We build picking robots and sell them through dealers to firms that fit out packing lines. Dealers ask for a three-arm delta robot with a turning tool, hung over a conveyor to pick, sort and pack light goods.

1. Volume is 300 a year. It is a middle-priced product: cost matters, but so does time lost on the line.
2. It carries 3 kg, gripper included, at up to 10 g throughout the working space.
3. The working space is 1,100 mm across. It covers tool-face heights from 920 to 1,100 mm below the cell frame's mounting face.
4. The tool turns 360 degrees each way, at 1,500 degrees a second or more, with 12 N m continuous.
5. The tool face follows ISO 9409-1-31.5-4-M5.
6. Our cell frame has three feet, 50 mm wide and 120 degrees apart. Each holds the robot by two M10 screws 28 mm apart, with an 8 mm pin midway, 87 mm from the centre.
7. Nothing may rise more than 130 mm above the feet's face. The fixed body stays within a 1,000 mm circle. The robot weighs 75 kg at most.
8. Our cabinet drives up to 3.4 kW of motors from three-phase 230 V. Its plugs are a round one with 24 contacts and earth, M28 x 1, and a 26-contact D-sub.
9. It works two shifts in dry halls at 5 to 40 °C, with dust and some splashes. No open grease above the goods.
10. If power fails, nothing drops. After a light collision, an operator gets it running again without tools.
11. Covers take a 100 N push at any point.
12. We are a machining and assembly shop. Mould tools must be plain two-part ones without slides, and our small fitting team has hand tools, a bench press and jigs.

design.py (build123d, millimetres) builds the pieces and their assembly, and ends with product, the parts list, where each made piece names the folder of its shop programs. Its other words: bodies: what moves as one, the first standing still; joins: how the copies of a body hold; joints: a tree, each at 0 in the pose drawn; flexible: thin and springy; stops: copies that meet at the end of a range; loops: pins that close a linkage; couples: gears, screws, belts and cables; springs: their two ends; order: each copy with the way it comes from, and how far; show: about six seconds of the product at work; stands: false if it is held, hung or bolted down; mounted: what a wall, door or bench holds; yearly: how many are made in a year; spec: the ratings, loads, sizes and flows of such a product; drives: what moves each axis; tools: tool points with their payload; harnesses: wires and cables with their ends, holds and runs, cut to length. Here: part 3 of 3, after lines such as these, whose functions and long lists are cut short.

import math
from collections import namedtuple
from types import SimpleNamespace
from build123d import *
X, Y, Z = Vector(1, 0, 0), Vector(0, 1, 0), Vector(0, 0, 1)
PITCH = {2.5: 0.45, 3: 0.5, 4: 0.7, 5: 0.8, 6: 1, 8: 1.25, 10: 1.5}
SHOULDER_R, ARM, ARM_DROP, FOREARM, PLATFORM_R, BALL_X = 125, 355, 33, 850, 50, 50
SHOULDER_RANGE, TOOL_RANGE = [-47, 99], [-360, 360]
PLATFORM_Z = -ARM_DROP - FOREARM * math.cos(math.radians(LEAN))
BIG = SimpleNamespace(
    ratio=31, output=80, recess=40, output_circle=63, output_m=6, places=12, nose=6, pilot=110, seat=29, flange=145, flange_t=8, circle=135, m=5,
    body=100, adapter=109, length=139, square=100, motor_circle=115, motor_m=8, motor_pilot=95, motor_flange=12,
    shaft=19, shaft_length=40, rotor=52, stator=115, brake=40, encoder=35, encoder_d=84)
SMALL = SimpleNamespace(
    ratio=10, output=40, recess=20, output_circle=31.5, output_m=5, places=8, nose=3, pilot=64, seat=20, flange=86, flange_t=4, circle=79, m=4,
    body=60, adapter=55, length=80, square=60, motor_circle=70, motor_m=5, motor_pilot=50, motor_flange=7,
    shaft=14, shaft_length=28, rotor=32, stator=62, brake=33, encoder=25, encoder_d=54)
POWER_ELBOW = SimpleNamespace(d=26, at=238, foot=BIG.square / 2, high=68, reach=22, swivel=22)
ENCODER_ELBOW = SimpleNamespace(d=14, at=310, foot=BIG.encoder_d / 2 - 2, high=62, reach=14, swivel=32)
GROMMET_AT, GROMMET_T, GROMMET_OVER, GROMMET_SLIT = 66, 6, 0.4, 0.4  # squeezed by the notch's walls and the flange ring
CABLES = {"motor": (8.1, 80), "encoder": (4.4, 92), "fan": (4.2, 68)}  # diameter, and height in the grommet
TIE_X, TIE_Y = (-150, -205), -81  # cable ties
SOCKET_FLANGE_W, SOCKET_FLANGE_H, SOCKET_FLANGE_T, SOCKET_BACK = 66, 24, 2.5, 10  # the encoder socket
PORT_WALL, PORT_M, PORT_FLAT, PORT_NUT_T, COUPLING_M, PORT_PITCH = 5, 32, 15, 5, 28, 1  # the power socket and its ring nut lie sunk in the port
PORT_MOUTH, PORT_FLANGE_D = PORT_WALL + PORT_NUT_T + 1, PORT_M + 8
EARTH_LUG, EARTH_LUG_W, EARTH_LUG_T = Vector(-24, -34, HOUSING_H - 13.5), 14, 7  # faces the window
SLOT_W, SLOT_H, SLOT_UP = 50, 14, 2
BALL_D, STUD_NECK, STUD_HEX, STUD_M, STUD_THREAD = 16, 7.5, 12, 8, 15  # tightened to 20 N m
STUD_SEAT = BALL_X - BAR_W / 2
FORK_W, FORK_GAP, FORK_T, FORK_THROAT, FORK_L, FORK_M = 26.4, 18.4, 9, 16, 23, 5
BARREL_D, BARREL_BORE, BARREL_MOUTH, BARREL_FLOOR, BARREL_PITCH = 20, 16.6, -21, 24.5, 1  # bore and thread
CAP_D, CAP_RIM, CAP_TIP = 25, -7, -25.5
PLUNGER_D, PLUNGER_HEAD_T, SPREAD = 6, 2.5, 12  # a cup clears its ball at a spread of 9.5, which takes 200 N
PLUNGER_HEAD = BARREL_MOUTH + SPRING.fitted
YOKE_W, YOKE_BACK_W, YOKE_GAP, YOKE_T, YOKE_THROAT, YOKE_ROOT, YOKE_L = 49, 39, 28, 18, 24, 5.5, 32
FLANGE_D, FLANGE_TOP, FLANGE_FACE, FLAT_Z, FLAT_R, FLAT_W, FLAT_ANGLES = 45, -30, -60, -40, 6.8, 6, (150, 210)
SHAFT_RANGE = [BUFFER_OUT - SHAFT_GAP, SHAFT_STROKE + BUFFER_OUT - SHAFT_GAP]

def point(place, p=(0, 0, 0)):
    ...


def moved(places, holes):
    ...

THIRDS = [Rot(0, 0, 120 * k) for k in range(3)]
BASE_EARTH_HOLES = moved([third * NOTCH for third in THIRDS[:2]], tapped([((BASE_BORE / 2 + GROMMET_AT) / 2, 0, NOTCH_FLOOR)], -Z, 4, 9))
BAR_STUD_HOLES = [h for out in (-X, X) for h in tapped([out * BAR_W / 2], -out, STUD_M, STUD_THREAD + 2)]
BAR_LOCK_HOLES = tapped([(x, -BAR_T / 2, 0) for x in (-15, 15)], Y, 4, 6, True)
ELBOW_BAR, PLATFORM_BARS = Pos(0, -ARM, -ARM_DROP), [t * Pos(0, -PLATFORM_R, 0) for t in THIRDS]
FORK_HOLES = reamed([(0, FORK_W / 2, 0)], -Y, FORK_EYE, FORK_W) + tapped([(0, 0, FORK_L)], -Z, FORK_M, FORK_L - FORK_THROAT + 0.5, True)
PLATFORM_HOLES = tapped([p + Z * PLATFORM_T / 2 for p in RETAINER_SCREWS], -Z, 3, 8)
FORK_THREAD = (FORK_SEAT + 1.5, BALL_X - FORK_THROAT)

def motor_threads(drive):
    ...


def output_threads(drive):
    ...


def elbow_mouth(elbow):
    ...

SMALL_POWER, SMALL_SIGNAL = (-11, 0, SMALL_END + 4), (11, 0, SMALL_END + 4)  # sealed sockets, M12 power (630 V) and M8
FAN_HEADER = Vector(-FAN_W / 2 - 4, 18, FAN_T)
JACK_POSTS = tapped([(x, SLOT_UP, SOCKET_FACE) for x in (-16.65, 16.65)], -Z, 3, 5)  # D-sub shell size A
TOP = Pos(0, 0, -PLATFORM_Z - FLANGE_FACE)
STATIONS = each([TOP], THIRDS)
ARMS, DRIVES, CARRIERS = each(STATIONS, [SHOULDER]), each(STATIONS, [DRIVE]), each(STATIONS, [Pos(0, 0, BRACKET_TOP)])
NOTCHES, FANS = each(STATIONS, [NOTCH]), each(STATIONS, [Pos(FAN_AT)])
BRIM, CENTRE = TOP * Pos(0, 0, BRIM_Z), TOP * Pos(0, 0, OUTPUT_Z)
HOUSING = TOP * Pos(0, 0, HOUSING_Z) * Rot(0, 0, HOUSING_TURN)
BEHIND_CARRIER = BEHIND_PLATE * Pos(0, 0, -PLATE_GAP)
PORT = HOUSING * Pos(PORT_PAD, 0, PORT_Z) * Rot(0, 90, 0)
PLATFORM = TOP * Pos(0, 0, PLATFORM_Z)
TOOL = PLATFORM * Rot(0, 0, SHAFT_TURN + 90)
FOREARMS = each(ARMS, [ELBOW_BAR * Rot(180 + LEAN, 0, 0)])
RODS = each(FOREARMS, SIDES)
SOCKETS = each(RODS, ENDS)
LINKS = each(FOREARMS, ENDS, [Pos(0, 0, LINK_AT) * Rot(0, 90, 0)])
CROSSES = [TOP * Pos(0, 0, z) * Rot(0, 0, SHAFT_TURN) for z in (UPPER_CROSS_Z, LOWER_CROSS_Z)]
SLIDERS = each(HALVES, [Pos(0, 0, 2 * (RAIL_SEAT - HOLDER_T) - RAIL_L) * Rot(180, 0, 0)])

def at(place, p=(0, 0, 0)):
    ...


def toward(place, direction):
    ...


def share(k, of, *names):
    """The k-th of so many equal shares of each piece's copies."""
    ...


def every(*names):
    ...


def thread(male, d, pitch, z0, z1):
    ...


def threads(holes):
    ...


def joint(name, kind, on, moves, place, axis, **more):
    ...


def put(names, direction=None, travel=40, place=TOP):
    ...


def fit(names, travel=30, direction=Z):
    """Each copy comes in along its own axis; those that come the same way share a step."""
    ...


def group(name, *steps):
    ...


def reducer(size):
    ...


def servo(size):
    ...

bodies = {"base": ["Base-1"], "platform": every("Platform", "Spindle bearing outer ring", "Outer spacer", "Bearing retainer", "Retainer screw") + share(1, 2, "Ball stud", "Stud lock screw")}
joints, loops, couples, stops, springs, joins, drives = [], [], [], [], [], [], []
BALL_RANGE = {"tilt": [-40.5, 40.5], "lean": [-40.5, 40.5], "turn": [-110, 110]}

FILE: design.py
for k in range(3):
    n, arm = k + 1, f"arm {k + 1}"
    bodies[arm] = (share(k, 3, "Shoulder reducer output", "Arm hub", "Hub dowel", "Hub screw", "Hub cap", "Arm tube", "Tube insert", "Tube screw", "Elbow block")
                   + share(k, 6, "Ball stud", "Stud lock screw"))
    bodies[f"rotor {n}"] = share(k, 3, "Shoulder servo rotor", "Shoulder reducer input")
    joints += [joint(f"shoulder {n}", "hinge", "base", arm, DRIVES[k] * Pos(0, 0, BIG.seat), -Z, range=SHOULDER_RANGE),
               joint(f"shoulder {n} rotor", "hinge", "base", f"rotor {n}", DRIVES[k] * Pos(0, 0, BIG.length), -Z)]
    couples.append({"follows": f"shoulder {n} rotor", "drive": f"shoulder {n}", "ratio": BIG.ratio, "between": share(k, 3, "Shoulder reducer input", "Shoulder reducer output"), "unit": True})
    # 3.18 N m through 31:1 at 93%, and three times that at peak; weight and payload ask under 45 N m wherever the shaft lets the platform go
    drives.append({"joint": f"shoulder {n}", "by": share(k, 3, "Shoulder servo stator", "Shoulder servo rotor"), "rated": 92, "peak": 275, "speed": 580, "brake": True})
    joins += [[f"Shoulder servo rotor-{n}", f"Shoulder reducer input-{n}", "clamp"], [f"Stop pad-{n}", "Base-1", "glue"], [f"Hub cap-{n}", f"Arm hub-{n}", "snap"],
              [f"Hub dowel-{n}", f"Arm hub-{n}", "press"]]
    joins += [[copy, "Base-1", "press"] for copy in share(k, 3, "Bracket dowel", "Bracket diamond pin")]
    joins += [[copy, f"Arm tube-{n}", "glue"] for copy in share(k, 3, "Arm hub", "Elbow block", "Tube insert")]
    joins += [[copy, f"Pod-{n}", "glue"] for copy in share(k, 3, "Lid block")]
    for r, side in enumerate("ab", 2 * k):
        forearm, foot = f"forearm {n}{side}", SOCKETS[2 * r + 1]
        bodies[forearm] = share(r, 6, "Forearm tube", "Ball socket", "Socket liner", "Link pin", "Pin clip")
        joints.append(joint(f"elbow {n}{side}", "ball", arm, forearm, RODS[r], X, range=BALL_RANGE))
        if r == 0:
            joints.append(joint("platform ball", "ball", forearm, "platform", foot, X, range=BALL_RANGE))
        else:
            loops.append({"between": [forearm, "platform"], "type": "ball", "at": at(foot), "axis": toward(foot, X)})
        joins += [[copy, f"Forearm tube-{r + 1}", "glue"] for copy in share(r, 6, "Ball socket")]
    # Each spring link draws two rods together: its spring pushes the plunger's head away from the cap.
    for r, end in enumerate(("upper", "lower"), 2 * k):
        link, barrel, plunger, spread = LINKS[r], f"{end} barrel {n}", f"{end} plunger {n}", f"{end} link {n} spread"
        shut = PLUNGER_HEAD + PLUNGER_HEAD_T - BARREL_FLOOR
        bodies[barrel] = share(r, 6, "Spring barrel", "Barrel cap", "Link spring") + share(2 * r + 1, 12, "Link fork", "Fork bush")
        bodies[plunger] = [f"Spring plunger-{r + 1}"] + share(2 * r, 12, "Link fork", "Fork bush")
        joints += [joint(f"{end} link {n}", "hinge", f"forearm {n}b", barrel, link * Pos(0, 0, BALL_X), Y, range=BALL_RANGE["tilt"]),
                   joint(spread, "slide", barrel, plunger, link, -Z, range=[shut, SPREAD])]
        loops += [{"between": [plunger, f"forearm {n}a"], "at": at(link, leg * (FORK_W + FORK_GAP) / 4 - Z * BALL_X), "axis": toward(link, Y)} for leg in (Y, -Y)]
        stops += [{"joint": spread, "at": SPREAD, "between": share(r, 6, "Spring plunger", "Barrel cap")}, {"joint": spread, "at": shut, "between": share(r, 6, "Spring plunger", "Spring barrel")}]
        springs.append({"copy": f"Link spring-{r + 1}", "from": [barrel, at(link, Z * BARREL_MOUTH)], "to": [plunger, at(link, Z * PLUNGER_HEAD)]})

yokes = [share(k, 4, "Joint yoke", "Yoke dowel", "Yoke diamond pin", "Needle bearing", "Cup circlip") for k in range(4)]
halves = [share(k, 2, "End holder", "Yoke screw", "Shaft rod", "Rod plug", "Slide holder", "Slide bush", "Bush ring", "Shaft buffer")
          + share(k, 4, "Clamp screw") + share(k + 2, 4, "Clamp screw") for k in range(2)]
bodies |= {
    "wrist rotor": every("Wrist servo rotor", "Wrist reducer input"),
    "wrist output": every("Wrist reducer output", "Drive flange", "Drive flange screw", "Drive dowel", "Yoke flange", "Yoke flange screw", "Drive yoke screw") + yokes[0],
    "upper cross": share(0, 2, "Joint cross", "Trunnion pin"),
    "upper shaft": halves[0] + yokes[1],
    "lower shaft": halves[1] + yokes[2],
    "lower cross": share(1, 2, "Joint cross", "Trunnion pin"),
    "tool": every("Tool spindle", "Tool flange", "Flange screw", "Flange lock screw", "Spindle bearing inner ring", "Inner spacer") + yokes[3],
}
CROSS_RANGE = [-48, 48]
joints += [
    joint("wrist", "hinge", "base", "wrist output", CENTRE * Pos(0, 0, SMALL.seat), Z, range=TOOL_RANGE),
    joint("wrist rotor", "hinge", "base", "wrist rotor", CENTRE * Pos(0, 0, SMALL.length), Z),
    joint("upper cross", "hinge", "wrist output", "upper cross", CROSSES[0], Y, range=CROSS_RANGE),
    joint("upper yoke", "hinge", "upper cross", "upper shaft", CROSSES[0], X, range=CROSS_RANGE),
    joint("telescope", "slide", "upper shaft", "lower shaft", SLIDERS[1], Z * -1, range=SHAFT_RANGE),
    joint("lower cross", "hinge", "lower shaft", "lower cross", CROSSES[1], X, range=CROSS_RANGE),
    joint("spindle", "hinge", "platform", "tool", PLATFORM, Z),
]
loops += [{"between": ["lower cross", "tool"], "at": at(CROSSES[1], ear * (YOKE_W + YOKE_GAP) / 4), "axis": toward(CROSSES[1], Y)} for ear in (Y, -Y)]
couples.append({"follows": "wrist rotor", "drive": "wrist", "ratio": SMALL.ratio, "between": every("Wrist reducer input", "Wrist reducer output"), "unit": True})
drives.append({"joint": "wrist", "by": every("Wrist servo stator", "Wrist servo rotor"), "rated": 12, "peak": 16, "speed": 1800, "brake": True})
stops += [{"joint": "telescope", "at": SHAFT_RANGE[0], "between": ["Shaft buffer-3", "Yoke screw-1"]},
          {"joint": "telescope", "at": SHAFT_RANGE[1], "between": ["Shaft buffer-2", "Shaft buffer-4"]}]
joins += [["Wrist servo rotor-1", "Wrist reducer input-1", "clamp"]]
# The thread inserts are pressed in hot, and hold by their knurl
joins += [[f"{inner}-{i}", f"{outer}-{i}", "press"] for inner, outer in (("Socket liner", "Ball socket"), ("Link pin", "Ball socket"), ("Thread insert", "Lid block")) for i in range(1, 13)]
joins += [[copy, f"Link fork-{k + 1}", "press"] for k in range(12) for copy in share(k, 12, "Fork bush")]
joins += [[copy, "Base-1", "glue"] for copy in every("Cable grommet")] + [[copy, "Top housing-1", "press"] for copy in every("Access plug")]
joins += [["Drive dowel-1", "Drive flange-1", "press"]]
joins += [[copy, f"Joint yoke-{k + 1}", how] for k in range(4) for name, how in (("Needle bearing", "press"), ("Cup circlip", "snap")) for copy in share(k, 4, name)]
joins += [[copy, seat, "press"] for k, seat in enumerate(every("Yoke flange", "End holder", "Tool spindle")) for copy in share(k, 4, "Yoke dowel", "Yoke diamond pin")]
joins += [[copy, f"Joint cross-{k + 1}", "press"] for k in range(2) for copy in share(k, 2, "Trunnion pin")]
joins += [[copy, f"Shaft rod-{k + 1}", "glue"] for k in range(4) for copy in share(k, 4, "Rod plug")]
joins += [[copy, holder, "clamp"] for k in range(2) for copy in share(k, 2, "Shaft rod") for holder in share(k, 2, "End holder", "Slide holder")]
joins += [[copy, f"Slide holder-{k + 1}", "glue"] for k in range(2) for copy in share(k, 2, "Shaft buffer")]
joins += [[copy, f"Slide holder-{k + 1}", "snap"] for k in range(2) for copy in share(k, 2, "Slide bush")]
joins += [[copy, "Tool spindle-1", "press"] for copy in every("Spindle bearing inner ring")]
# Ball studs, link forks, barrel caps and all screws into metal but the earth screws get thread locker, which isn't listed as a join
# The flange ring is bedded on the base with flange sealant


def yoke_pins(k):
    return [*fit(share(k, 4, "Yoke dowel"), 20, -Z), *fit(share(k, 4, "Yoke diamond pin"), 20)]


def universal_joint(k):
    """Pressed together on the bench, and fitted whole."""
    first, second = 2 * k, 2 * k + 1
    pressed = lambda y: [*fit(share(y, 4, "Trunnion pin"), 24), *fit(share(y, 4, "Needle bearing"), 12), *fit(share(y, 4, "Cup circlip"), 10)]
    return group(f"universal joint {k + 1}", put(share(first, 4, "Joint yoke")), put([f"Joint cross-{k + 1}"], -Z, 30), *pressed(first),
                 put(share(second, 4, "Joint yoke"), -Z), *pressed(second))


# Order of assembly: wrist drive and shoulders from the bench, wiring and top housing, shaft and platform, forearms, covers
# The drive flange and the arm hubs get their pins on the press, as loose pieces. The pins only slip into the reducers, whose bearings take no press force.
order = [
    put(["Base-1"]),
    *(step for k in range(2) for step in (universal_joint(k), group(f"end holder {k + 1}", put([f"End holder-{k + 1}"]), *yoke_pins(k + 1)))),
    group("drive flange", put(["Drive flange-1"]), *fit(["Drive dowel-1"], 20)),
    group("wrist drive", put(["Centre plate-1"]), put(every(*reducer("Wrist")), Z), *fit(every("Wrist reducer screw")),
          put(["@drive flange"], -Z), *fit(every("Drive flange screw"), 40),
          put(every(*servo("Wrist")), Z), *fit(every("Wrist servo screw"), 140)),
    put(["@wrist drive"], -Z, 240), *fit(every("Centre plate screw")),
    group("flanged joint", put(["Yoke flange-1"]), *yoke_pins(0), put(["@universal joint 1"], -Z), *fit(every("Drive yoke screw"))),
    put(["@flanged joint"], -Z), *fit(every("Yoke flange screw"), 80), put(["@end holder 1"], -Z), *fit(["Yoke screw-1"]),
]
# An upper arm cures in a jig that takes the hub by its pilot and dowel and the elbow by its stud threads; a stepped mandrel sets the inserts.
# It is bolted to its reducer on the bench, where no other drive stands before the screws.
for k, (station, arm) in enumerate(zip(STATIONS, ARMS)):
    rings = share(k, 3, "Tube insert")
    order += [group(f"arm hub {k + 1}", put(share(k, 3, "Arm hub")), *fit(share(k, 3, "Hub dowel"), 20)),
              group(f"upper arm {k + 1}", put(share(k, 3, "Arm tube")), *fit(rings[1:2], 60, -Z), *fit(rings[:1], 60, -Z), *fit(rings[2:], 60),
                    put([f"@arm hub {k + 1}"], Y, 60, arm), put(share(k, 3, "Elbow block"), -Y, 60, arm), *fit(share(k, 3, "Tube screw")),
                    *fit(share(k, 6, "Ball stud"), 30, -Z), *fit(share(k, 6, "Stud lock screw"))),
              group(f"shoulder {k + 1}", put(share(k, 3, "Drive bracket")), *fit(share(k, 3, *reducer("Shoulder")), 80), *fit(share(k, 3, "Shoulder reducer screw"), 130),
                    put([f"@upper arm {k + 1}"], X, 30, arm), *fit(share(k, 3, "Hub screw"), 80), *fit(share(k, 3, "Hub cap"), 20)),
              *fit(share(k, 3, "Bracket dowel", "Bracket diamond pin")), *fit(share(k, 3, "Stop pad"), 30, -Z),
              {"put": [f"@shoulder {k + 1}"], "path": [toward(station, -X * 14), toward(station, -Y * 250)]}, *fit(share(k, 3, "Bracket screw"), 80),
              *fit(share(k, 3, *servo("Shoulder")), 60), *fit(share(k, 3, "Shoulder servo screw"), 210),
              *fit(share(k, 3, "Lid carrier")), *fit(share(k, 3, "Carrier screw"))]
# Both harnesses come finished and tested, with their sockets on. Ring and empty housing go over them; the rest is done through the open window.
order += [
    *fit(every("Earth lock washer")[:2], 60), *fit(every("Earth screw")[:2], 60), put(every("Cable grommet"), Z, 60),
    *fit(["Flange ring-1"]), *fit(every("Ring screw")), *fit(["Housing gasket-1"]), *fit(["Top housing-1"]), *fit(every("Housing screw"), 125),
    {"put": share(0, 2, "Access plug"), "path": [[0, 0, 10], toward(HOUSING, -Y * 40)]}, *fit(share(1, 2, "Access plug")),
    group("power socket", put(["Power socket-1"]), *fit(["Port seal-1"])),
    {"put": ["@power socket"], "path": [toward(HOUSING, -X * 35), toward(HOUSING, -Y * 120)]}, *fit(["Socket nut-1"]),
    *fit(["Earth lock washer-3"], 60), *fit(["Earth screw-3"], 60),
    group("connector plate", put(["Socket carrier-1"]), *fit(["Socket gasket-1"], 20, -Z), *fit(["Encoder socket-1"], 20, -Z), *fit(every("Encoder socket screw")),
          *fit(["Plate gasket-1"]), *fit(["Connector plate-1"]), *fit(every("Socket carrier screw"))),
    put(["@connector plate"], -Y, 40, HOUSING), *fit(every("Plate screw")),
]
for k in range(4):
    order += [group(f"shaft rod {k + 1}", put([f"Shaft rod-{k + 1}"]), *fit(share(k, 4, "Rod plug"), 40, -Z)),
              group(f"slide bush {k + 1}", put([f"Slide bush-{k + 1}"]), *fit([f"Bush ring-{k + 1}"], 20))]
for k, slider in enumerate(SLIDERS):
    order.append(group(f"shaft half {k + 1}", put([f"Slide holder-{k + 1}"]), *fit(share(k, 2, "Shaft buffer")),
                       *(put([f"@{name} {2 * k + i}"], side, 40, slider) for name, side in (("slide bush", Z), ("shaft rod", -Z)) for i in (1, 2)), *fit(share(k + 2, 4, "Clamp screw"))))
# The telescope comes out again at its end clamps, and then parts for new bushes.
order += [
    group("telescope", put(["@shaft half 1"]), put(["@shaft half 2"], Z, 500)),
    put(["@telescope"], -Z), *fit(share(0, 4, "Clamp screw")),
    group("spindle", put(["Tool spindle-1"]), put(share(1, 2, "Spindle bearing outer ring", "Spindle bearing inner ring"), -Z, 60),
          put(["Inner spacer-1", "Outer spacer-1"], -Z, 60), put(share(0, 2, "Spindle bearing outer ring", "Spindle bearing inner ring"), -Z)),
    group("platform", put(["Platform-1"]), *fit(share(1, 2, "Ball stud"), 16, -Z), *fit(share(1, 2, "Stud lock screw")), put(["@spindle"], Z, 70),
          *fit(["Bearing retainer-1"], 40), *fit(every("Retainer screw")), put(["Tool flange-1"], -Z), *yoke_pins(3), put(["@universal joint 2"], Z),
          *fit(["Flange screw-1"], 90), *fit(every("Flange lock screw")), put(["@end holder 2"], Z), *fit(["Yoke screw-2"])),
    put(["@platform"], -Z), *fit(share(1, 4, "Clamp screw")),
]
# A forearm rod cures on two jig pins through its sockets' reamed holes, which give its length and bring both cups into one plane.
for r in range(6):
    sockets, forks = share(r, 6, "Ball socket"), share(r, 6, "Link fork")
    order += [group(f"rod {r + 1}", put([f"Forearm tube-{r + 1}"]), *fit(sockets, 50, -Z), *fit(share(r, 6, "Socket liner"))),
              group(f"spring link {r + 1}", put([f"Spring barrel-{r + 1}"]),
                    *(put([copy], -Z, 60, LINKS[r]) for copy in share(r, 6, "Spring plunger", "Link spring", "Barrel cap") + forks[:1]), put(forks[1:], Z, 30, LINKS[r]),
                    *fit(share(r, 6, "Fork bush"), 10))]
for k, forearm in enumerate(FOREARMS):
    a, b = 2 * k + 1, 2 * k + 2
    for names, aside in (([f"@rod {a}"], -SPREAD), ([f"@spring link {a}"], 15), ([f"@spring link {b}"], 15), ([f"@rod {b}"], 15)):
        order.append({"put": names, "path": [toward(forearm, X * aside), toward(forearm, Y * 80)]})
    order += [*fit(share(k, 3, "Link pin"), 40), *fit(share(k, 3, "Pin clip"), 10, -X)]
for k in range(3):
    order += [group(f"pod {k + 1}", put([f"Pod-{k + 1}"]), *fit(share(k, 3, "Lid block"), 30, X), *fit(share(k, 3, "Thread insert")),
                    *fit(share(k, 3, "Fan"), 180), *fit(share(k, 3, "Fan screw"))),
              put([f"@pod {k + 1}"], -Z, 280), *fit(share(k, 3, "Pod sleeve")), *fit(share(k, 3, "Pod screw")), *fit(share(k, 3, "Lid gasket")),
              *fit(share(k, 3, "Pod lid"), 170), *fit(share(k, 3, "Lid sleeve")), *fit(share(k, 3, "Lid screw", "Lid rim screw"))]

# Electrics. Drives, controller and supplies stand in a cabinet of their own, so the wiring ends at the two sockets of the top housing.
#   230 V three-phase, through a 16 A breaker and the main contactor: three servo drives of 6 A (18 A peak) and one of 2.8 A (8.5 A peak)
#   24 V, 5 A, from the cabinet's supply, fused at 4 A: each drive's brake output lifts its brake, 0.8 A at a shoulder and 0.3 A at the wrist
#   5 V, 0.2 A from each drive: the absolute encoder, which counts turns without a battery and answers on a screened RS-485 pair
#   Power socket: servo n has contacts 6n - 5 to 6n, of 13 A without end; the drives' peaks last under a second.
#   Its contact 25 earths the base, and a strap from a second screw there the top housing: one wire to each ring, one ring to each screw.
#   Encoder socket: encoder n has contacts 4n - 3 to 4n, fan n has 15 + 2n and 16 + 2n.
#   A motor cable's screen is clamped in its plug's shell and crimped to its PE core; the encoder cables' screens meet on their socket's shell.
#   Stop button and door switches work a two-channel safety relay in the cabinet: the drives brake, lose their torque, and the brakes fall in.
def spot(place, p, direction, word="along"):
    return {"at": at(place, p), word: toward(place, direction)}


def motor_cores(n, amps, brake_amps):
    """Net, pin at the servo, colour and current."""
    cores = [("U", "brown", amps), ("V", "black", amps), ("PE", "green-yellow", 0), ("BRAKE+", "red", brake_amps), ("BRAKE-", "blue", brake_amps), ("W", "grey", amps)]
    return [("PE" if net == "PE" else f"M{n} {net}", pin, colour, load) for pin, (net, colour, load) in enumerate(cores, 1)]


def motor_wires(n, end, *amps):
    return [[net, f"socket.{6 * n - 6 + pin}", f"{end}.{pin}", f"0.75 mm2 600 V {colour}", load] for net, pin, colour, load in motor_cores(n, *amps)]


def motor_cable(n, *amps):
    return {"kind": "6x0.75 screened servo cable 600 V", "d": CABLES["motor"][0], "from": f"jacket {n}", "to": f"servo {n}",
            "cores": [[net, str(pin), str(pin), colour, load] for net, pin, colour, load in motor_cores(n, *amps)]}


def encoder_cable(n):
    cores = [("5V", "red", 0.2), ("0V", "black", 0.2), ("DATA+", "blue", 0.02), ("DATA-", "white", 0.02)]
    return {"kind": "4x0.14 screened cable, twisted pairs", "d": CABLES["encoder"][0], "from": "socket", "to": f"encoder {n}",
            "cores": [[f"E{n} {net}", str(4 * n - 4 + pin), str(pin), colour, load] for pin, (net, colour, load) in enumerate(cores, 1)]}


def fan_cable(n):
    return {"kind": "2x0.25 cable", "d": CABLES["fan"][0], "from": "socket", "to": f"fan {n}",
            "cores": [[f"FAN{n} {net}", str(14 + 2 * n + pin), str(pin), colour, 0.15] for pin, (net, colour) in enumerate((("24V", "red"), ("0V", "black")), 1)]}


def via(place, *points):
    return [at(place, p) for p in points]


def base_earth(k):
    return {"on": f"Earth screw-{k + 1}", "by": "ring M4", "row": [0, 0, 1], "at": at(TOP, BASE_EARTH_HOLES[k].at), "out": toward(NOTCHES[k], -X)}


EARTH_WAY = [(44, -16, 120), (44, -8, 72)]
# Free lengths from the sockets have slack, so that these can be drawn out of the housing's window.
POWER_LENGTHS, ENCODER_LENGTHS, FAN_LENGTHS = (195, 190, 205, 135), (200, 230, 220, 180), (220, 250, 245)
power = {
    "name": "Motor power", "after": "Cable grommet-1",
    "ends": {"socket": {"on": "Top housing-1", "drawn": "Power socket-1", "by": "M40 25", "amps": 13, "mm2": 1, "after": "@power socket", **spot(PORT, -Z * 12, -Z, "out")},
             "servo 4": {"on": "Wrist servo encoder-1", "by": "M12 power 6", **spot(CENTRE, SMALL_POWER, Z, "out")},  # potted on its cores
             "earth": base_earth(1)},
    "holds": {"breakout": spot(PORT, -Z * 22, -Z)},
    "runs": [["socket", 10, "breakout"], {"via": ["breakout", POWER_LENGTHS[3], "servo 4"], "cover": "braid"},
             ["breakout", 200, *via(NOTCHES[1], *EARTH_WAY), "earth"]],
    "wires": [*motor_wires(4, "servo 4", 2.6, 0.3), ["PE", "socket.25", "earth.1", "AWG18 600 V green-yellow"]],
    "cables": [motor_cable(n, 5.2, 0.8) for n in (1, 2, 3)],
}
strap = {
    "name": "Housing earth strap", "after": "Cable grommet-1",
    "ends": {"base": base_earth(0),
             "housing": {"on": "Earth screw-3", "by": "ring M4", "row": toward(HOUSING, -Y), "after": "Earth screw-3", **spot(HOUSING, EARTH_LUG, -Z, "out")}},
    "runs": [["housing", 175, *via(NOTCHES[0], *EARTH_WAY), "base"]],
    "wires": [["PE", "housing.1", "base.1", "1.5 mm2 600 V green-yellow"]],
}
signal = {
    "name": "Encoders and fans", "after": "Cable grommet-1",
    "ends": {"socket": {"on": "Socket carrier-1", "drawn": "Encoder socket-1", "by": "D-sub 26", **spot(BEHIND_CARRIER, (0, SLOT_UP, -SOCKET_BACK), -Z, "out")},
             "encoder 4": {"on": "Wrist servo encoder-1", "by": "M8 4", "exit": toward(CENTRE, -Y), **spot(CENTRE, SMALL_SIGNAL, Z, "out")}},
    "holds": {"breakout": spot(BEHIND_CARRIER, (0, SLOT_UP, -SOCKET_BACK - 10), -Z)},
    "runs": [["socket", 10, "breakout"], ["breakout", ENCODER_LENGTHS[3], *via(TOP, (25, 8, 180), (48, -20, 165), (30, -45, 155)), "encoder 4"]],
    "cables": [encoder_cable(n) for n in (1, 2, 3, 4)] + [fan_cable(n) for n in (1, 2, 3)],
}
# Each branch drops beside the wrist servo and leaves through its grommet. Single cores lie only inside the gasketed, drained metal of base and top housing.
for k, (station, notch) in enumerate(zip(STATIONS, NOTCHES)):
    n, ties = k + 1, [f"tie {k + 1}{letter}" for letter in "ab"]
    power["ends"] |= {f"servo {n}": {"on": f"Shoulder servo stator-{n}", "by": "M23 6", **spot(DRIVES[k] * elbow_mouth(POWER_ELBOW), (0, 0, 0), Z, "out")},
                      f"jacket {n}": {"by": "strip", **spot(notch, (GROMMET_AT - 5, 0, CABLES["motor"][1]), X)}}
    signal["ends"] |= {f"encoder {n}": {"on": f"Shoulder servo encoder-{n}", "by": "M12 4", **spot(DRIVES[k] * elbow_mouth(ENCODER_ELBOW), (0, 0, 0), Z, "out")},
                       f"fan {n}": {"on": f"Fan-{n}", "by": "JST XH 2", "keyed": "each lead reaches only its own pod", "row": toward(station, Y), **spot(FANS[k], FAN_HEADER, Z, "out")}}
    for harness, cable in ((power, "motor"), (signal, "encoder"), (signal, "fan")):
        harness["holds"][f"{cable} grommet {n}"] = {"by": f"Cable grommet-{n}", **spot(notch, (GROMMET_AT + GROMMET_T / 2, 0, CABLES[cable][1]), X)}
    signal["holds"] |= {tie: {"tie": f"Lid carrier-{n}", **spot(CARRIERS[k], (x, TIE_Y, -2.4), -X)} for tie, x in zip(ties, TIE_X)}
    power["runs"] += [{"via": ["breakout", POWER_LENGTHS[k], *via(notch, (36, -8, 140), (38, -8, 106)), f"jacket {n}"], "cover": "braid"},
                      [f"jacket {n}", 8, f"motor grommet {n}", 150, f"servo {n}"]]
    signal["runs"] += [["breakout", ENCODER_LENGTHS[k], *via(notch, (36, 6, 145), (39, 4, 112)), f"encoder grommet {n}", 110, ties[0], TIE_X[0] - TIE_X[1] + 0.5, ties[1], 105, f"encoder {n}"],
                       ["breakout", FAN_LENGTHS[k], *via(notch, (38, 16, 130), (42, 10, 88)), f"fan grommet {n}", 250, *via(station, (-150, -50, 50), (-175, -45, 0)), f"fan {n}"]]
    power["wires"] += motor_wires(n, f"jacket {n}", 5.2, 0.8)
harnesses = [power, signal, strap]


def pose(x, y, z, wrist, seconds):
    move, reach = {"wrist": wrist}, math.hypot(ARM, ARM_DROP)
    for k, third in enumerate(THIRDS):
        p = point(third.inverse(), (x, y, PLATFORM_Z + z))
        out, down = PLATFORM_R - p.Y - SHOULDER_R, -p.Z
        span = math.hypot(out, down)
        bend = math.acos((reach ** 2 + span ** 2 + p.X ** 2 - FOREARM ** 2) / (2 * reach * span))
        move[f"shoulder {k + 1}"] = round(math.degrees(math.atan2(down, out) - bend - math.atan2(ARM_DROP, ARM)), 1)
    return {"move": move, "seconds": seconds}


def pick(x, y, wrist):
    return [pose(x, y, -90, wrist, 0.7), pose(x, y, -200, wrist, 0.35), pose(x, y, -90, wrist, 0.35)]


CREAM, RED, BLACK, CARBON, BRIGHT, STAINLESS = "#ebe8dc", "#cf1119", "black paint", "#2e2d2b plastic", "aluminium", "stainless steel"
SHOULDER_REDUCER = "planetary flange reducer, size 110, 31:1, 1 arcmin, sealed, with taper roller bearings and input clamp"
WRIST_REDUCER = "planetary flange reducer, size 064, 10:1, sealed, with input clamp"
SHOULDER_SERVO = "AC servo motor 230 V 1 kW, 3.18 N m, 3000 rpm, IP65, with 24 V brake 8 N m and batteryless multi-turn absolute encoder"
WRIST_SERVO = "AC servo motor 230 V 400 W, 1.27 N m, 3000 rpm, IP65, with 24 V brake 1.3 N m and batteryless multi-turn absolute encoder"

product = {
    "name": "Four-axis delta picking robot",
    "yearly": 300,
    # The A356 castings are heat treated to T6 before machining, and the foam is closed-cell EPDM
    "pieces": {
        "Base": {"folder": "base", "material": "aluminium A356", "finish": CREAM + " paint"},
        "Drive bracket": {"folder": "drive_bracket", "material": "aluminium 6061-T6", "finish": BLACK},
        "Centre plate": {"folder": "centre_plate", "material": "aluminium 6061-T6", "finish": BRIGHT},
        "Lid carrier": {"folder": "lid_carrier", "material": "aluminium 5052-H32", "finish": BLACK},
        "Lid gasket": {"folder": "lid_gasket", "material": "foam", "finish": "black rubber"},
        "Cable grommet": {"folder": "cable_grommet", "material": "rubber EPDM", "finish": "black rubber"},
        "Flange ring": {"folder": "flange_ring", "material": "aluminium 6061-T6", "finish": BRIGHT},
        "Housing gasket": {"folder": "housing_gasket", "material": "rubber EPDM", "finish": "black rubber"},
        "Top housing": {"folder": "top_housing", "material": "aluminium A356", "finish": "#85888e paint"},
        "Plate gasket": {"folder": "plate_gasket", "material": "foam", "finish": "black rubber"},
        "Connector plate": {"folder": "connector_plate", "material": "aluminium 5052-H32", "finish": "#55585c paint"},
        "Socket carrier": {"folder": "socket_carrier", "material": "aluminium 5052-H32", "finish": BLACK},
        "Pod": {"folder": "pod", "material": "ABS", "finish": CREAM + " plastic"},
        "Lid block": {"folder": "lid_block", "material": "ABS", "finish": CREAM + " plastic"},
        "Pod lid": {"folder": "pod_lid", "material": "ABS", "finish": RED + " plastic"},
        "Arm hub": {"folder": "arm_hub", "material": "aluminium A356", "finish": BLACK},
        "Hub cap": {"folder": "hub_cap", "material": "acetal (POM)", "finish": "black plastic"},
        "Tube insert": {"folder": "tube_insert", "material": "aluminium 6061-T6", "finish": BRIGHT},
        "Elbow block": {"folder": "elbow_block", "material": "aluminium 6061-T6", "finish": BRIGHT,
                        "threads": threads(moved([ELBOW_BAR], BAR_STUD_HOLES + BAR_LOCK_HOLES))},
        "Ball stud": {"folder": "ball_stud", "material": "stainless steel 420", "finish": STAINLESS,
                      "threads": [thread(True, STUD_M, PITCH[STUD_M], STUD_SEAT, STUD_SEAT + STUD_THREAD)]},
        "Ball socket": {"folder": "ball_socket", "material": "aluminium 6061-T6", "finish": BRIGHT},
        "Socket liner": {"folder": "socket_liner", "material": "acetal (POM)", "finish": "#d9d4c0 plastic"},
        "Link fork": {"folder": "link_fork", "material": "aluminium A380", "finish": BRIGHT,
                      "threads": threads(FORK_HOLES[1:])},
        "Spring barrel": {"folder": "spring_barrel", "material": "aluminium 6061-T6", "finish": BRIGHT,
                          "threads": [thread(True, FORK_M, PITCH[FORK_M], *FORK_THREAD), thread(True, BARREL_D, BARREL_PITCH, BARREL_MOUTH + 2.5, CAP_RIM)]},
        "Barrel cap": {"folder": "barrel_cap", "material": "aluminium 6061-T6", "finish": BRIGHT,
                       "threads": [thread(False, BARREL_D, BARREL_PITCH, CAP_RIM, BARREL_MOUTH + 2)]},
        "Spring plunger": {"folder": "spring_plunger", "material": "stainless steel 420", "finish": STAINLESS,
                           "threads": [thread(True, FORK_M, PITCH[FORK_M], -FORK_THREAD[0], -FORK_THREAD[1])]},
        "Link spring": {"folder": "link_spring", "material": "spring steel", "finish": "steel"},
        "Drive flange": {"folder": "drive_flange", "material": "stainless steel 303", "finish": STAINLESS},
        "Joint yoke": {"folder": "joint_yoke", "material": "stainless steel 303", "finish": STAINLESS},
        "Joint cross": {"folder": "joint_cross", "material": "stainless steel 303", "finish": STAINLESS},
        "End holder": {"folder": "end_holder", "material": "aluminium 7075-T6", "finish": BRIGHT},
        "Slide holder": {"folder": "slide_holder", "material": "aluminium 6061-T6", "finish": BRIGHT},
        # The bushes are of guide-ring grade, PTFE with 25% carbon and graphite, which bears 0.7 MPa m/s dry without end
        "Slide bush": {"folder": "slide_bush", "material": "PTFE", "finish": "black plastic"},
        "Rod plug": {"folder": "rod_plug", "material": "aluminium 6061-T6", "finish": BRIGHT},
        "Platform": {"folder": "platform", "material": "aluminium 6061-T6", "finish": BRIGHT,
                     "threads": threads(PLATFORM_HOLES + moved(PLATFORM_BARS, BAR_STUD_HOLES + BAR_LOCK_HOLES))},
        "Outer spacer": {"folder": "outer_spacer", "material": "stainless steel 303", "finish": STAINLESS},
        "Inner spacer": {"folder": "inner_spacer", "material": "stainless steel 303", "finish": STAINLESS},
        "Bearing retainer": {"folder": "bearing_retainer", "material": "aluminium 6061-T6", "finish": BRIGHT},
        "Tool spindle": {"folder": "tool_spindle", "material": "stainless steel 303", "finish": STAINLESS},
        "Tool flange": {"folder": "tool_flange", "material": "aluminium 7075-T6", "finish": BRIGHT},
        "Yoke flange": {"folder": "yoke_flange", "material": "stainless steel 303", "finish": STAINLESS},
        "Socket gasket": {"folder": "socket_gasket", "material": "foam", "finish": "black rubber"},
        "Shoulder reducer housing": {"bought": SHOULDER_REDUCER, "finish": "steel", "grams": 4300, "threads": threads(motor_threads(BIG))},
        "Shoulder reducer output": {"bought": SHOULDER_REDUCER, "finish": "steel", "grams": 2900, "threads": threads(output_threads(BIG))},
        "Shoulder reducer input": {"bought": SHOULDER_REDUCER, "finish": "steel", "grams": 500},
        "Shoulder servo stator": {"bought": SHOULDER_SERVO, "finish": BLACK, "grams": 2900},
        "Shoulder servo rotor": {"bought": SHOULDER_SERVO, "finish": "steel", "grams": 1050},
        "Shoulder servo brake": {"bought": SHOULDER_SERVO, "finish": "dark grey paint", "grams": 600},
        "Shoulder servo encoder": {"bought": SHOULDER_SERVO, "finish": "black plastic", "grams": 150},
        "Wrist reducer housing": {"bought": WRIST_REDUCER, "finish": "steel", "grams": 750, "threads": threads(motor_threads(SMALL))},
        "Wrist reducer output": {"bought": WRIST_REDUCER, "finish": "steel", "grams": 400, "threads": threads(output_threads(SMALL))},
        "Wrist reducer input": {"bought": WRIST_REDUCER, "finish": "steel", "grams": 100},
        "Wrist servo stator": {"bought": WRIST_SERVO, "finish": BLACK, "grams": 850},
        "Wrist servo rotor": {"bought": WRIST_SERVO, "finish": "steel", "grams": 300},
        "Wrist servo brake": {"bought": WRIST_SERVO, "finish": "dark grey paint", "grams": 350},
        "Wrist servo encoder": {"bought": WRIST_SERVO, "finish": "black plastic", "grams": 80},
        "Hub dowel": {"bought": "diamond locating pin 6 p6/f7 x 16, hardened", "finish": "steel", "grams": 3},
        "Bracket diamond pin": {"bought": "diamond locating pin 6 p6/f7 x 24, hardened", "finish": "steel", "grams": 5},
        "Earth lock washer": {"bought": "serrated lock washer DIN 6798 A 4.3", "finish": STAINLESS, "grams": 0.1},
        "Pod sleeve": {"bought": "steel spacer sleeve 7 x 5.2 x 3", "finish": "steel", "grams": 0.4},
        "Lid sleeve": {"bought": "steel spacer sleeve 8 x 6.2 x 4.6", "finish": "steel", "grams": 0.7},
        "Drive dowel": {"bought": "diamond locating pin 5 p6/f7 x 12, hardened", "finish": "steel", "grams": 1.6},
        "Fork bush": {"bought": "dry-running polymer plain bearing 4 x 5.5 x 4", "finish": "dark grey plastic", "grams": 0.1},
        "Shaft buffer": {"bought": "polyurethane rubber buffer 12 x 18, 95 Shore A", "material": "TPU", "finish": "black rubber", "grams": 2.4},
        "Bush ring": {"bought": "ORING 15.5x1"},
        "Access plug": {"bought": "tapered blanking plug for a 7 mm hole", "material": "rubber EPDM", "finish": "#85888e plastic", "grams": 0.2},
        "Fan": {"bought": "axial fan 60 x 60 x 25, 24 V 3.6 W, 45 m3/h, potted", "material": "PBT-GF30", "finish": "black plastic", "grams": 70},
        "Stop pad": {"bought": "FOOT 16x6"},
        "Encoder socket": {"bought": "sealed panel socket, D-sub HD 26, crimp contacts, screened, with two M3 locking threads", "finish": "#55585c plastic", "grams": 20,
                           "threads": threads(JACK_POSTS)},
        "Power socket": {"bought": "sealed round panel socket M32 x 1, keyed, coupling thread M28 x 1, 24 + PE crimp contacts, 400 V 13 A", "finish": "black plastic", "grams": 45,
                         "threads": [thread(True, PORT_M, PORT_PITCH, 0, PORT_MOUTH), thread(False, COUPLING_M, PORT_PITCH, PORT_MOUTH, PORT_WALL)]},
        "Port seal": {"bought": "flat sealing washer for M32, 40 x 32 x 1.2", "material": "rubber EPDM", "finish": "black rubber", "grams": 0.6},
        "Socket nut": {"bought": "slotted ring nut M32 x 1", "finish": "blackened steel", "grams": 11, "threads": [thread(False, PORT_M, PORT_PITCH, 0, PORT_NUT_T)]},
        "Thread insert": {"bought": "INSERT M3x6"},
        "Arm tube": {"bought": "roll-wrapped carbon fibre tube 54 x 50, cut and drilled", "material": "carbon fibre", "finish": CARBON, "grams": 159},
        "Forearm tube": {"bought": "high-modulus carbon fibre tube 16 x 14", "material": "carbon fibre", "finish": CARBON, "grams": 55},
        "Shaft rod": {"bought": "high-modulus carbon fibre torque tube 14 h6 x 10, wound at 0 and 45 degrees, ground", "material": "carbon fibre", "finish": CARBON, "grams": 56},
        "Link pin": {"bought": "headed pin 4 m6 x 29 with clip groove, stainless", "finish": STAINLESS, "grams": 3},
        "Pin clip": {"bought": "DIN6799 3.2"},
        "Needle bearing": {"bought": "drawn-cup needle bearing for universal joints 8 x 12 x 8, closed end, sealed and greased", "finish": "steel", "grams": 3},
        "Cup circlip": {"bought": "internal circlip DIN 472 12 x 1, stainless", "finish": STAINLESS, "grams": 0.4, "flexible": True},
        "Trunnion pin": {"bought": "dowel pin ISO 8735 8 m6 x 16 with pulling thread, hardened to 60 HRC and ground", "finish": "steel", "grams": 5.3},
        "Spindle bearing outer ring": {"bought": "BEARING 6002"},
        "Spindle bearing inner ring": {"bought": "BEARING 6002"},
        "Bracket dowel": {"bought": "ISO2338 6x24"},
        "Yoke dowel": {"bought": "ISO2338 4x10"},
        "Yoke diamond pin": {"bought": "diamond locating pin 4 p6/f7 x 10, hardened", "finish": "steel", "grams": 0.8},
        "Bracket screw": {"bought": "ISO4762 M8x40"},
        "Shoulder reducer screw": {"bought": "ISO4762 M5x20"},
        "Shoulder servo screw": {"bought": "ISO4762 M8x25"},
        "Centre plate screw": {"bought": "ISO4762 M5x16"},
        "Wrist reducer screw": {"bought": "ISO4762 M4x12"},
        "Wrist servo screw": {"bought": "ISO4762 M5x16"},

        "Carrier screw": {"bought": "ISO10642 M5x16"},
        "Earth screw": {"bought": "ISO7380 M4x8", "finish": STAINLESS},
        "Ring screw": {"bought": "ISO4762 M8x20"},
        "Housing screw": {"bought": "ISO7380 M3x10", "finish": STAINLESS},
        "Plate screw": {"bought": "ISO7380 M3x10", "finish": STAINLESS},
        "Socket carrier screw": {"bought": "ISO7380 M2.5x8", "finish": STAINLESS},
        "Encoder socket screw": {"bought": "ISO7380 M2.5x8", "finish": STAINLESS},
        "Pod screw": {"bought": "ISO7380 M5x12", "finish": STAINLESS},
        "Lid screw": {"bought": "ISO7380 M6x12", "finish": STAINLESS},
        "Lid rim screw": {"bought": "ISO10642 M3x10", "finish": RED + " paint"},
        "Hub screw": {"bought": "ISO4762 M6x50"},
        "Tube screw": {"bought": "ISO7380 M4x12", "finish": STAINLESS},
        "Stud lock screw": {"bought": "ISO4026 M4x5", "finish": STAINLESS},
        "Drive flange screw": {"bought": "ISO10642 M5x14"},
        "Yoke flange screw": {"bought": "ISO4762 M4x12"},
        "Drive yoke screw": {"bought": "ISO4762 M8x16"},
        "Yoke screw": {"bought": "ISO10642 M8x20"},
        "Clamp screw": {"bought": "ISO4762 M4x12", "finish": STAINLESS},
        "Fan screw": {"bought": "TAPPING 4.8x13", "finish": STAINLESS},
        "Retainer screw": {"bought": "ISO7380 M3x10", "finish": STAINLESS},
        "Flange screw": {"bought": "ISO10642 M8x80"},
        "Flange lock screw": {"bought": "ISO4026 M5x12", "finish": STAINLESS},
    },
    "bodies": bodies,
    "joins": joins,
    "joints": joints,
    "loops": loops,
    "couples": couples,
    "stops": stops,
    "springs": springs,
    "drives": drives,
    "tools": [{"on": "Tool flange-1", "at": at(TOOL, Z * FLANGE_FACE), "payload_kg": 3}],
    "harnesses": harnesses,
    "order": order,
    "show": [*pick(0, -400, 0), *pick(0, 400, 180), *pick(-380, -100, -180), *pick(380, -100, -90), pose(0, 0, 0, 0, 0.7)],
    "stands": False,
    "mounted": ["Flange ring-1"],
    "spec": {"grams": 65000, "volts": 230, "watts": 3400, "mates": [["Tool flange-1", "PCD 31.5"]],
             "loads": [{"on": "Tool flange-1", "newtons": 300, "way": [0, 0, -1], "at": at(TOOL, Z * FLANGE_FACE)},  # the payload at 10 g
                       {"on": "Platform-1", "newtons": 560, "way": [0, 0, -1], "at": at(PLATFORM)},  # with the 2.2 kg that move with it, and their weight
                       *({"joint": drive["joint"], "newton_metres": drive["rated"]} for drive in drives)]},
}
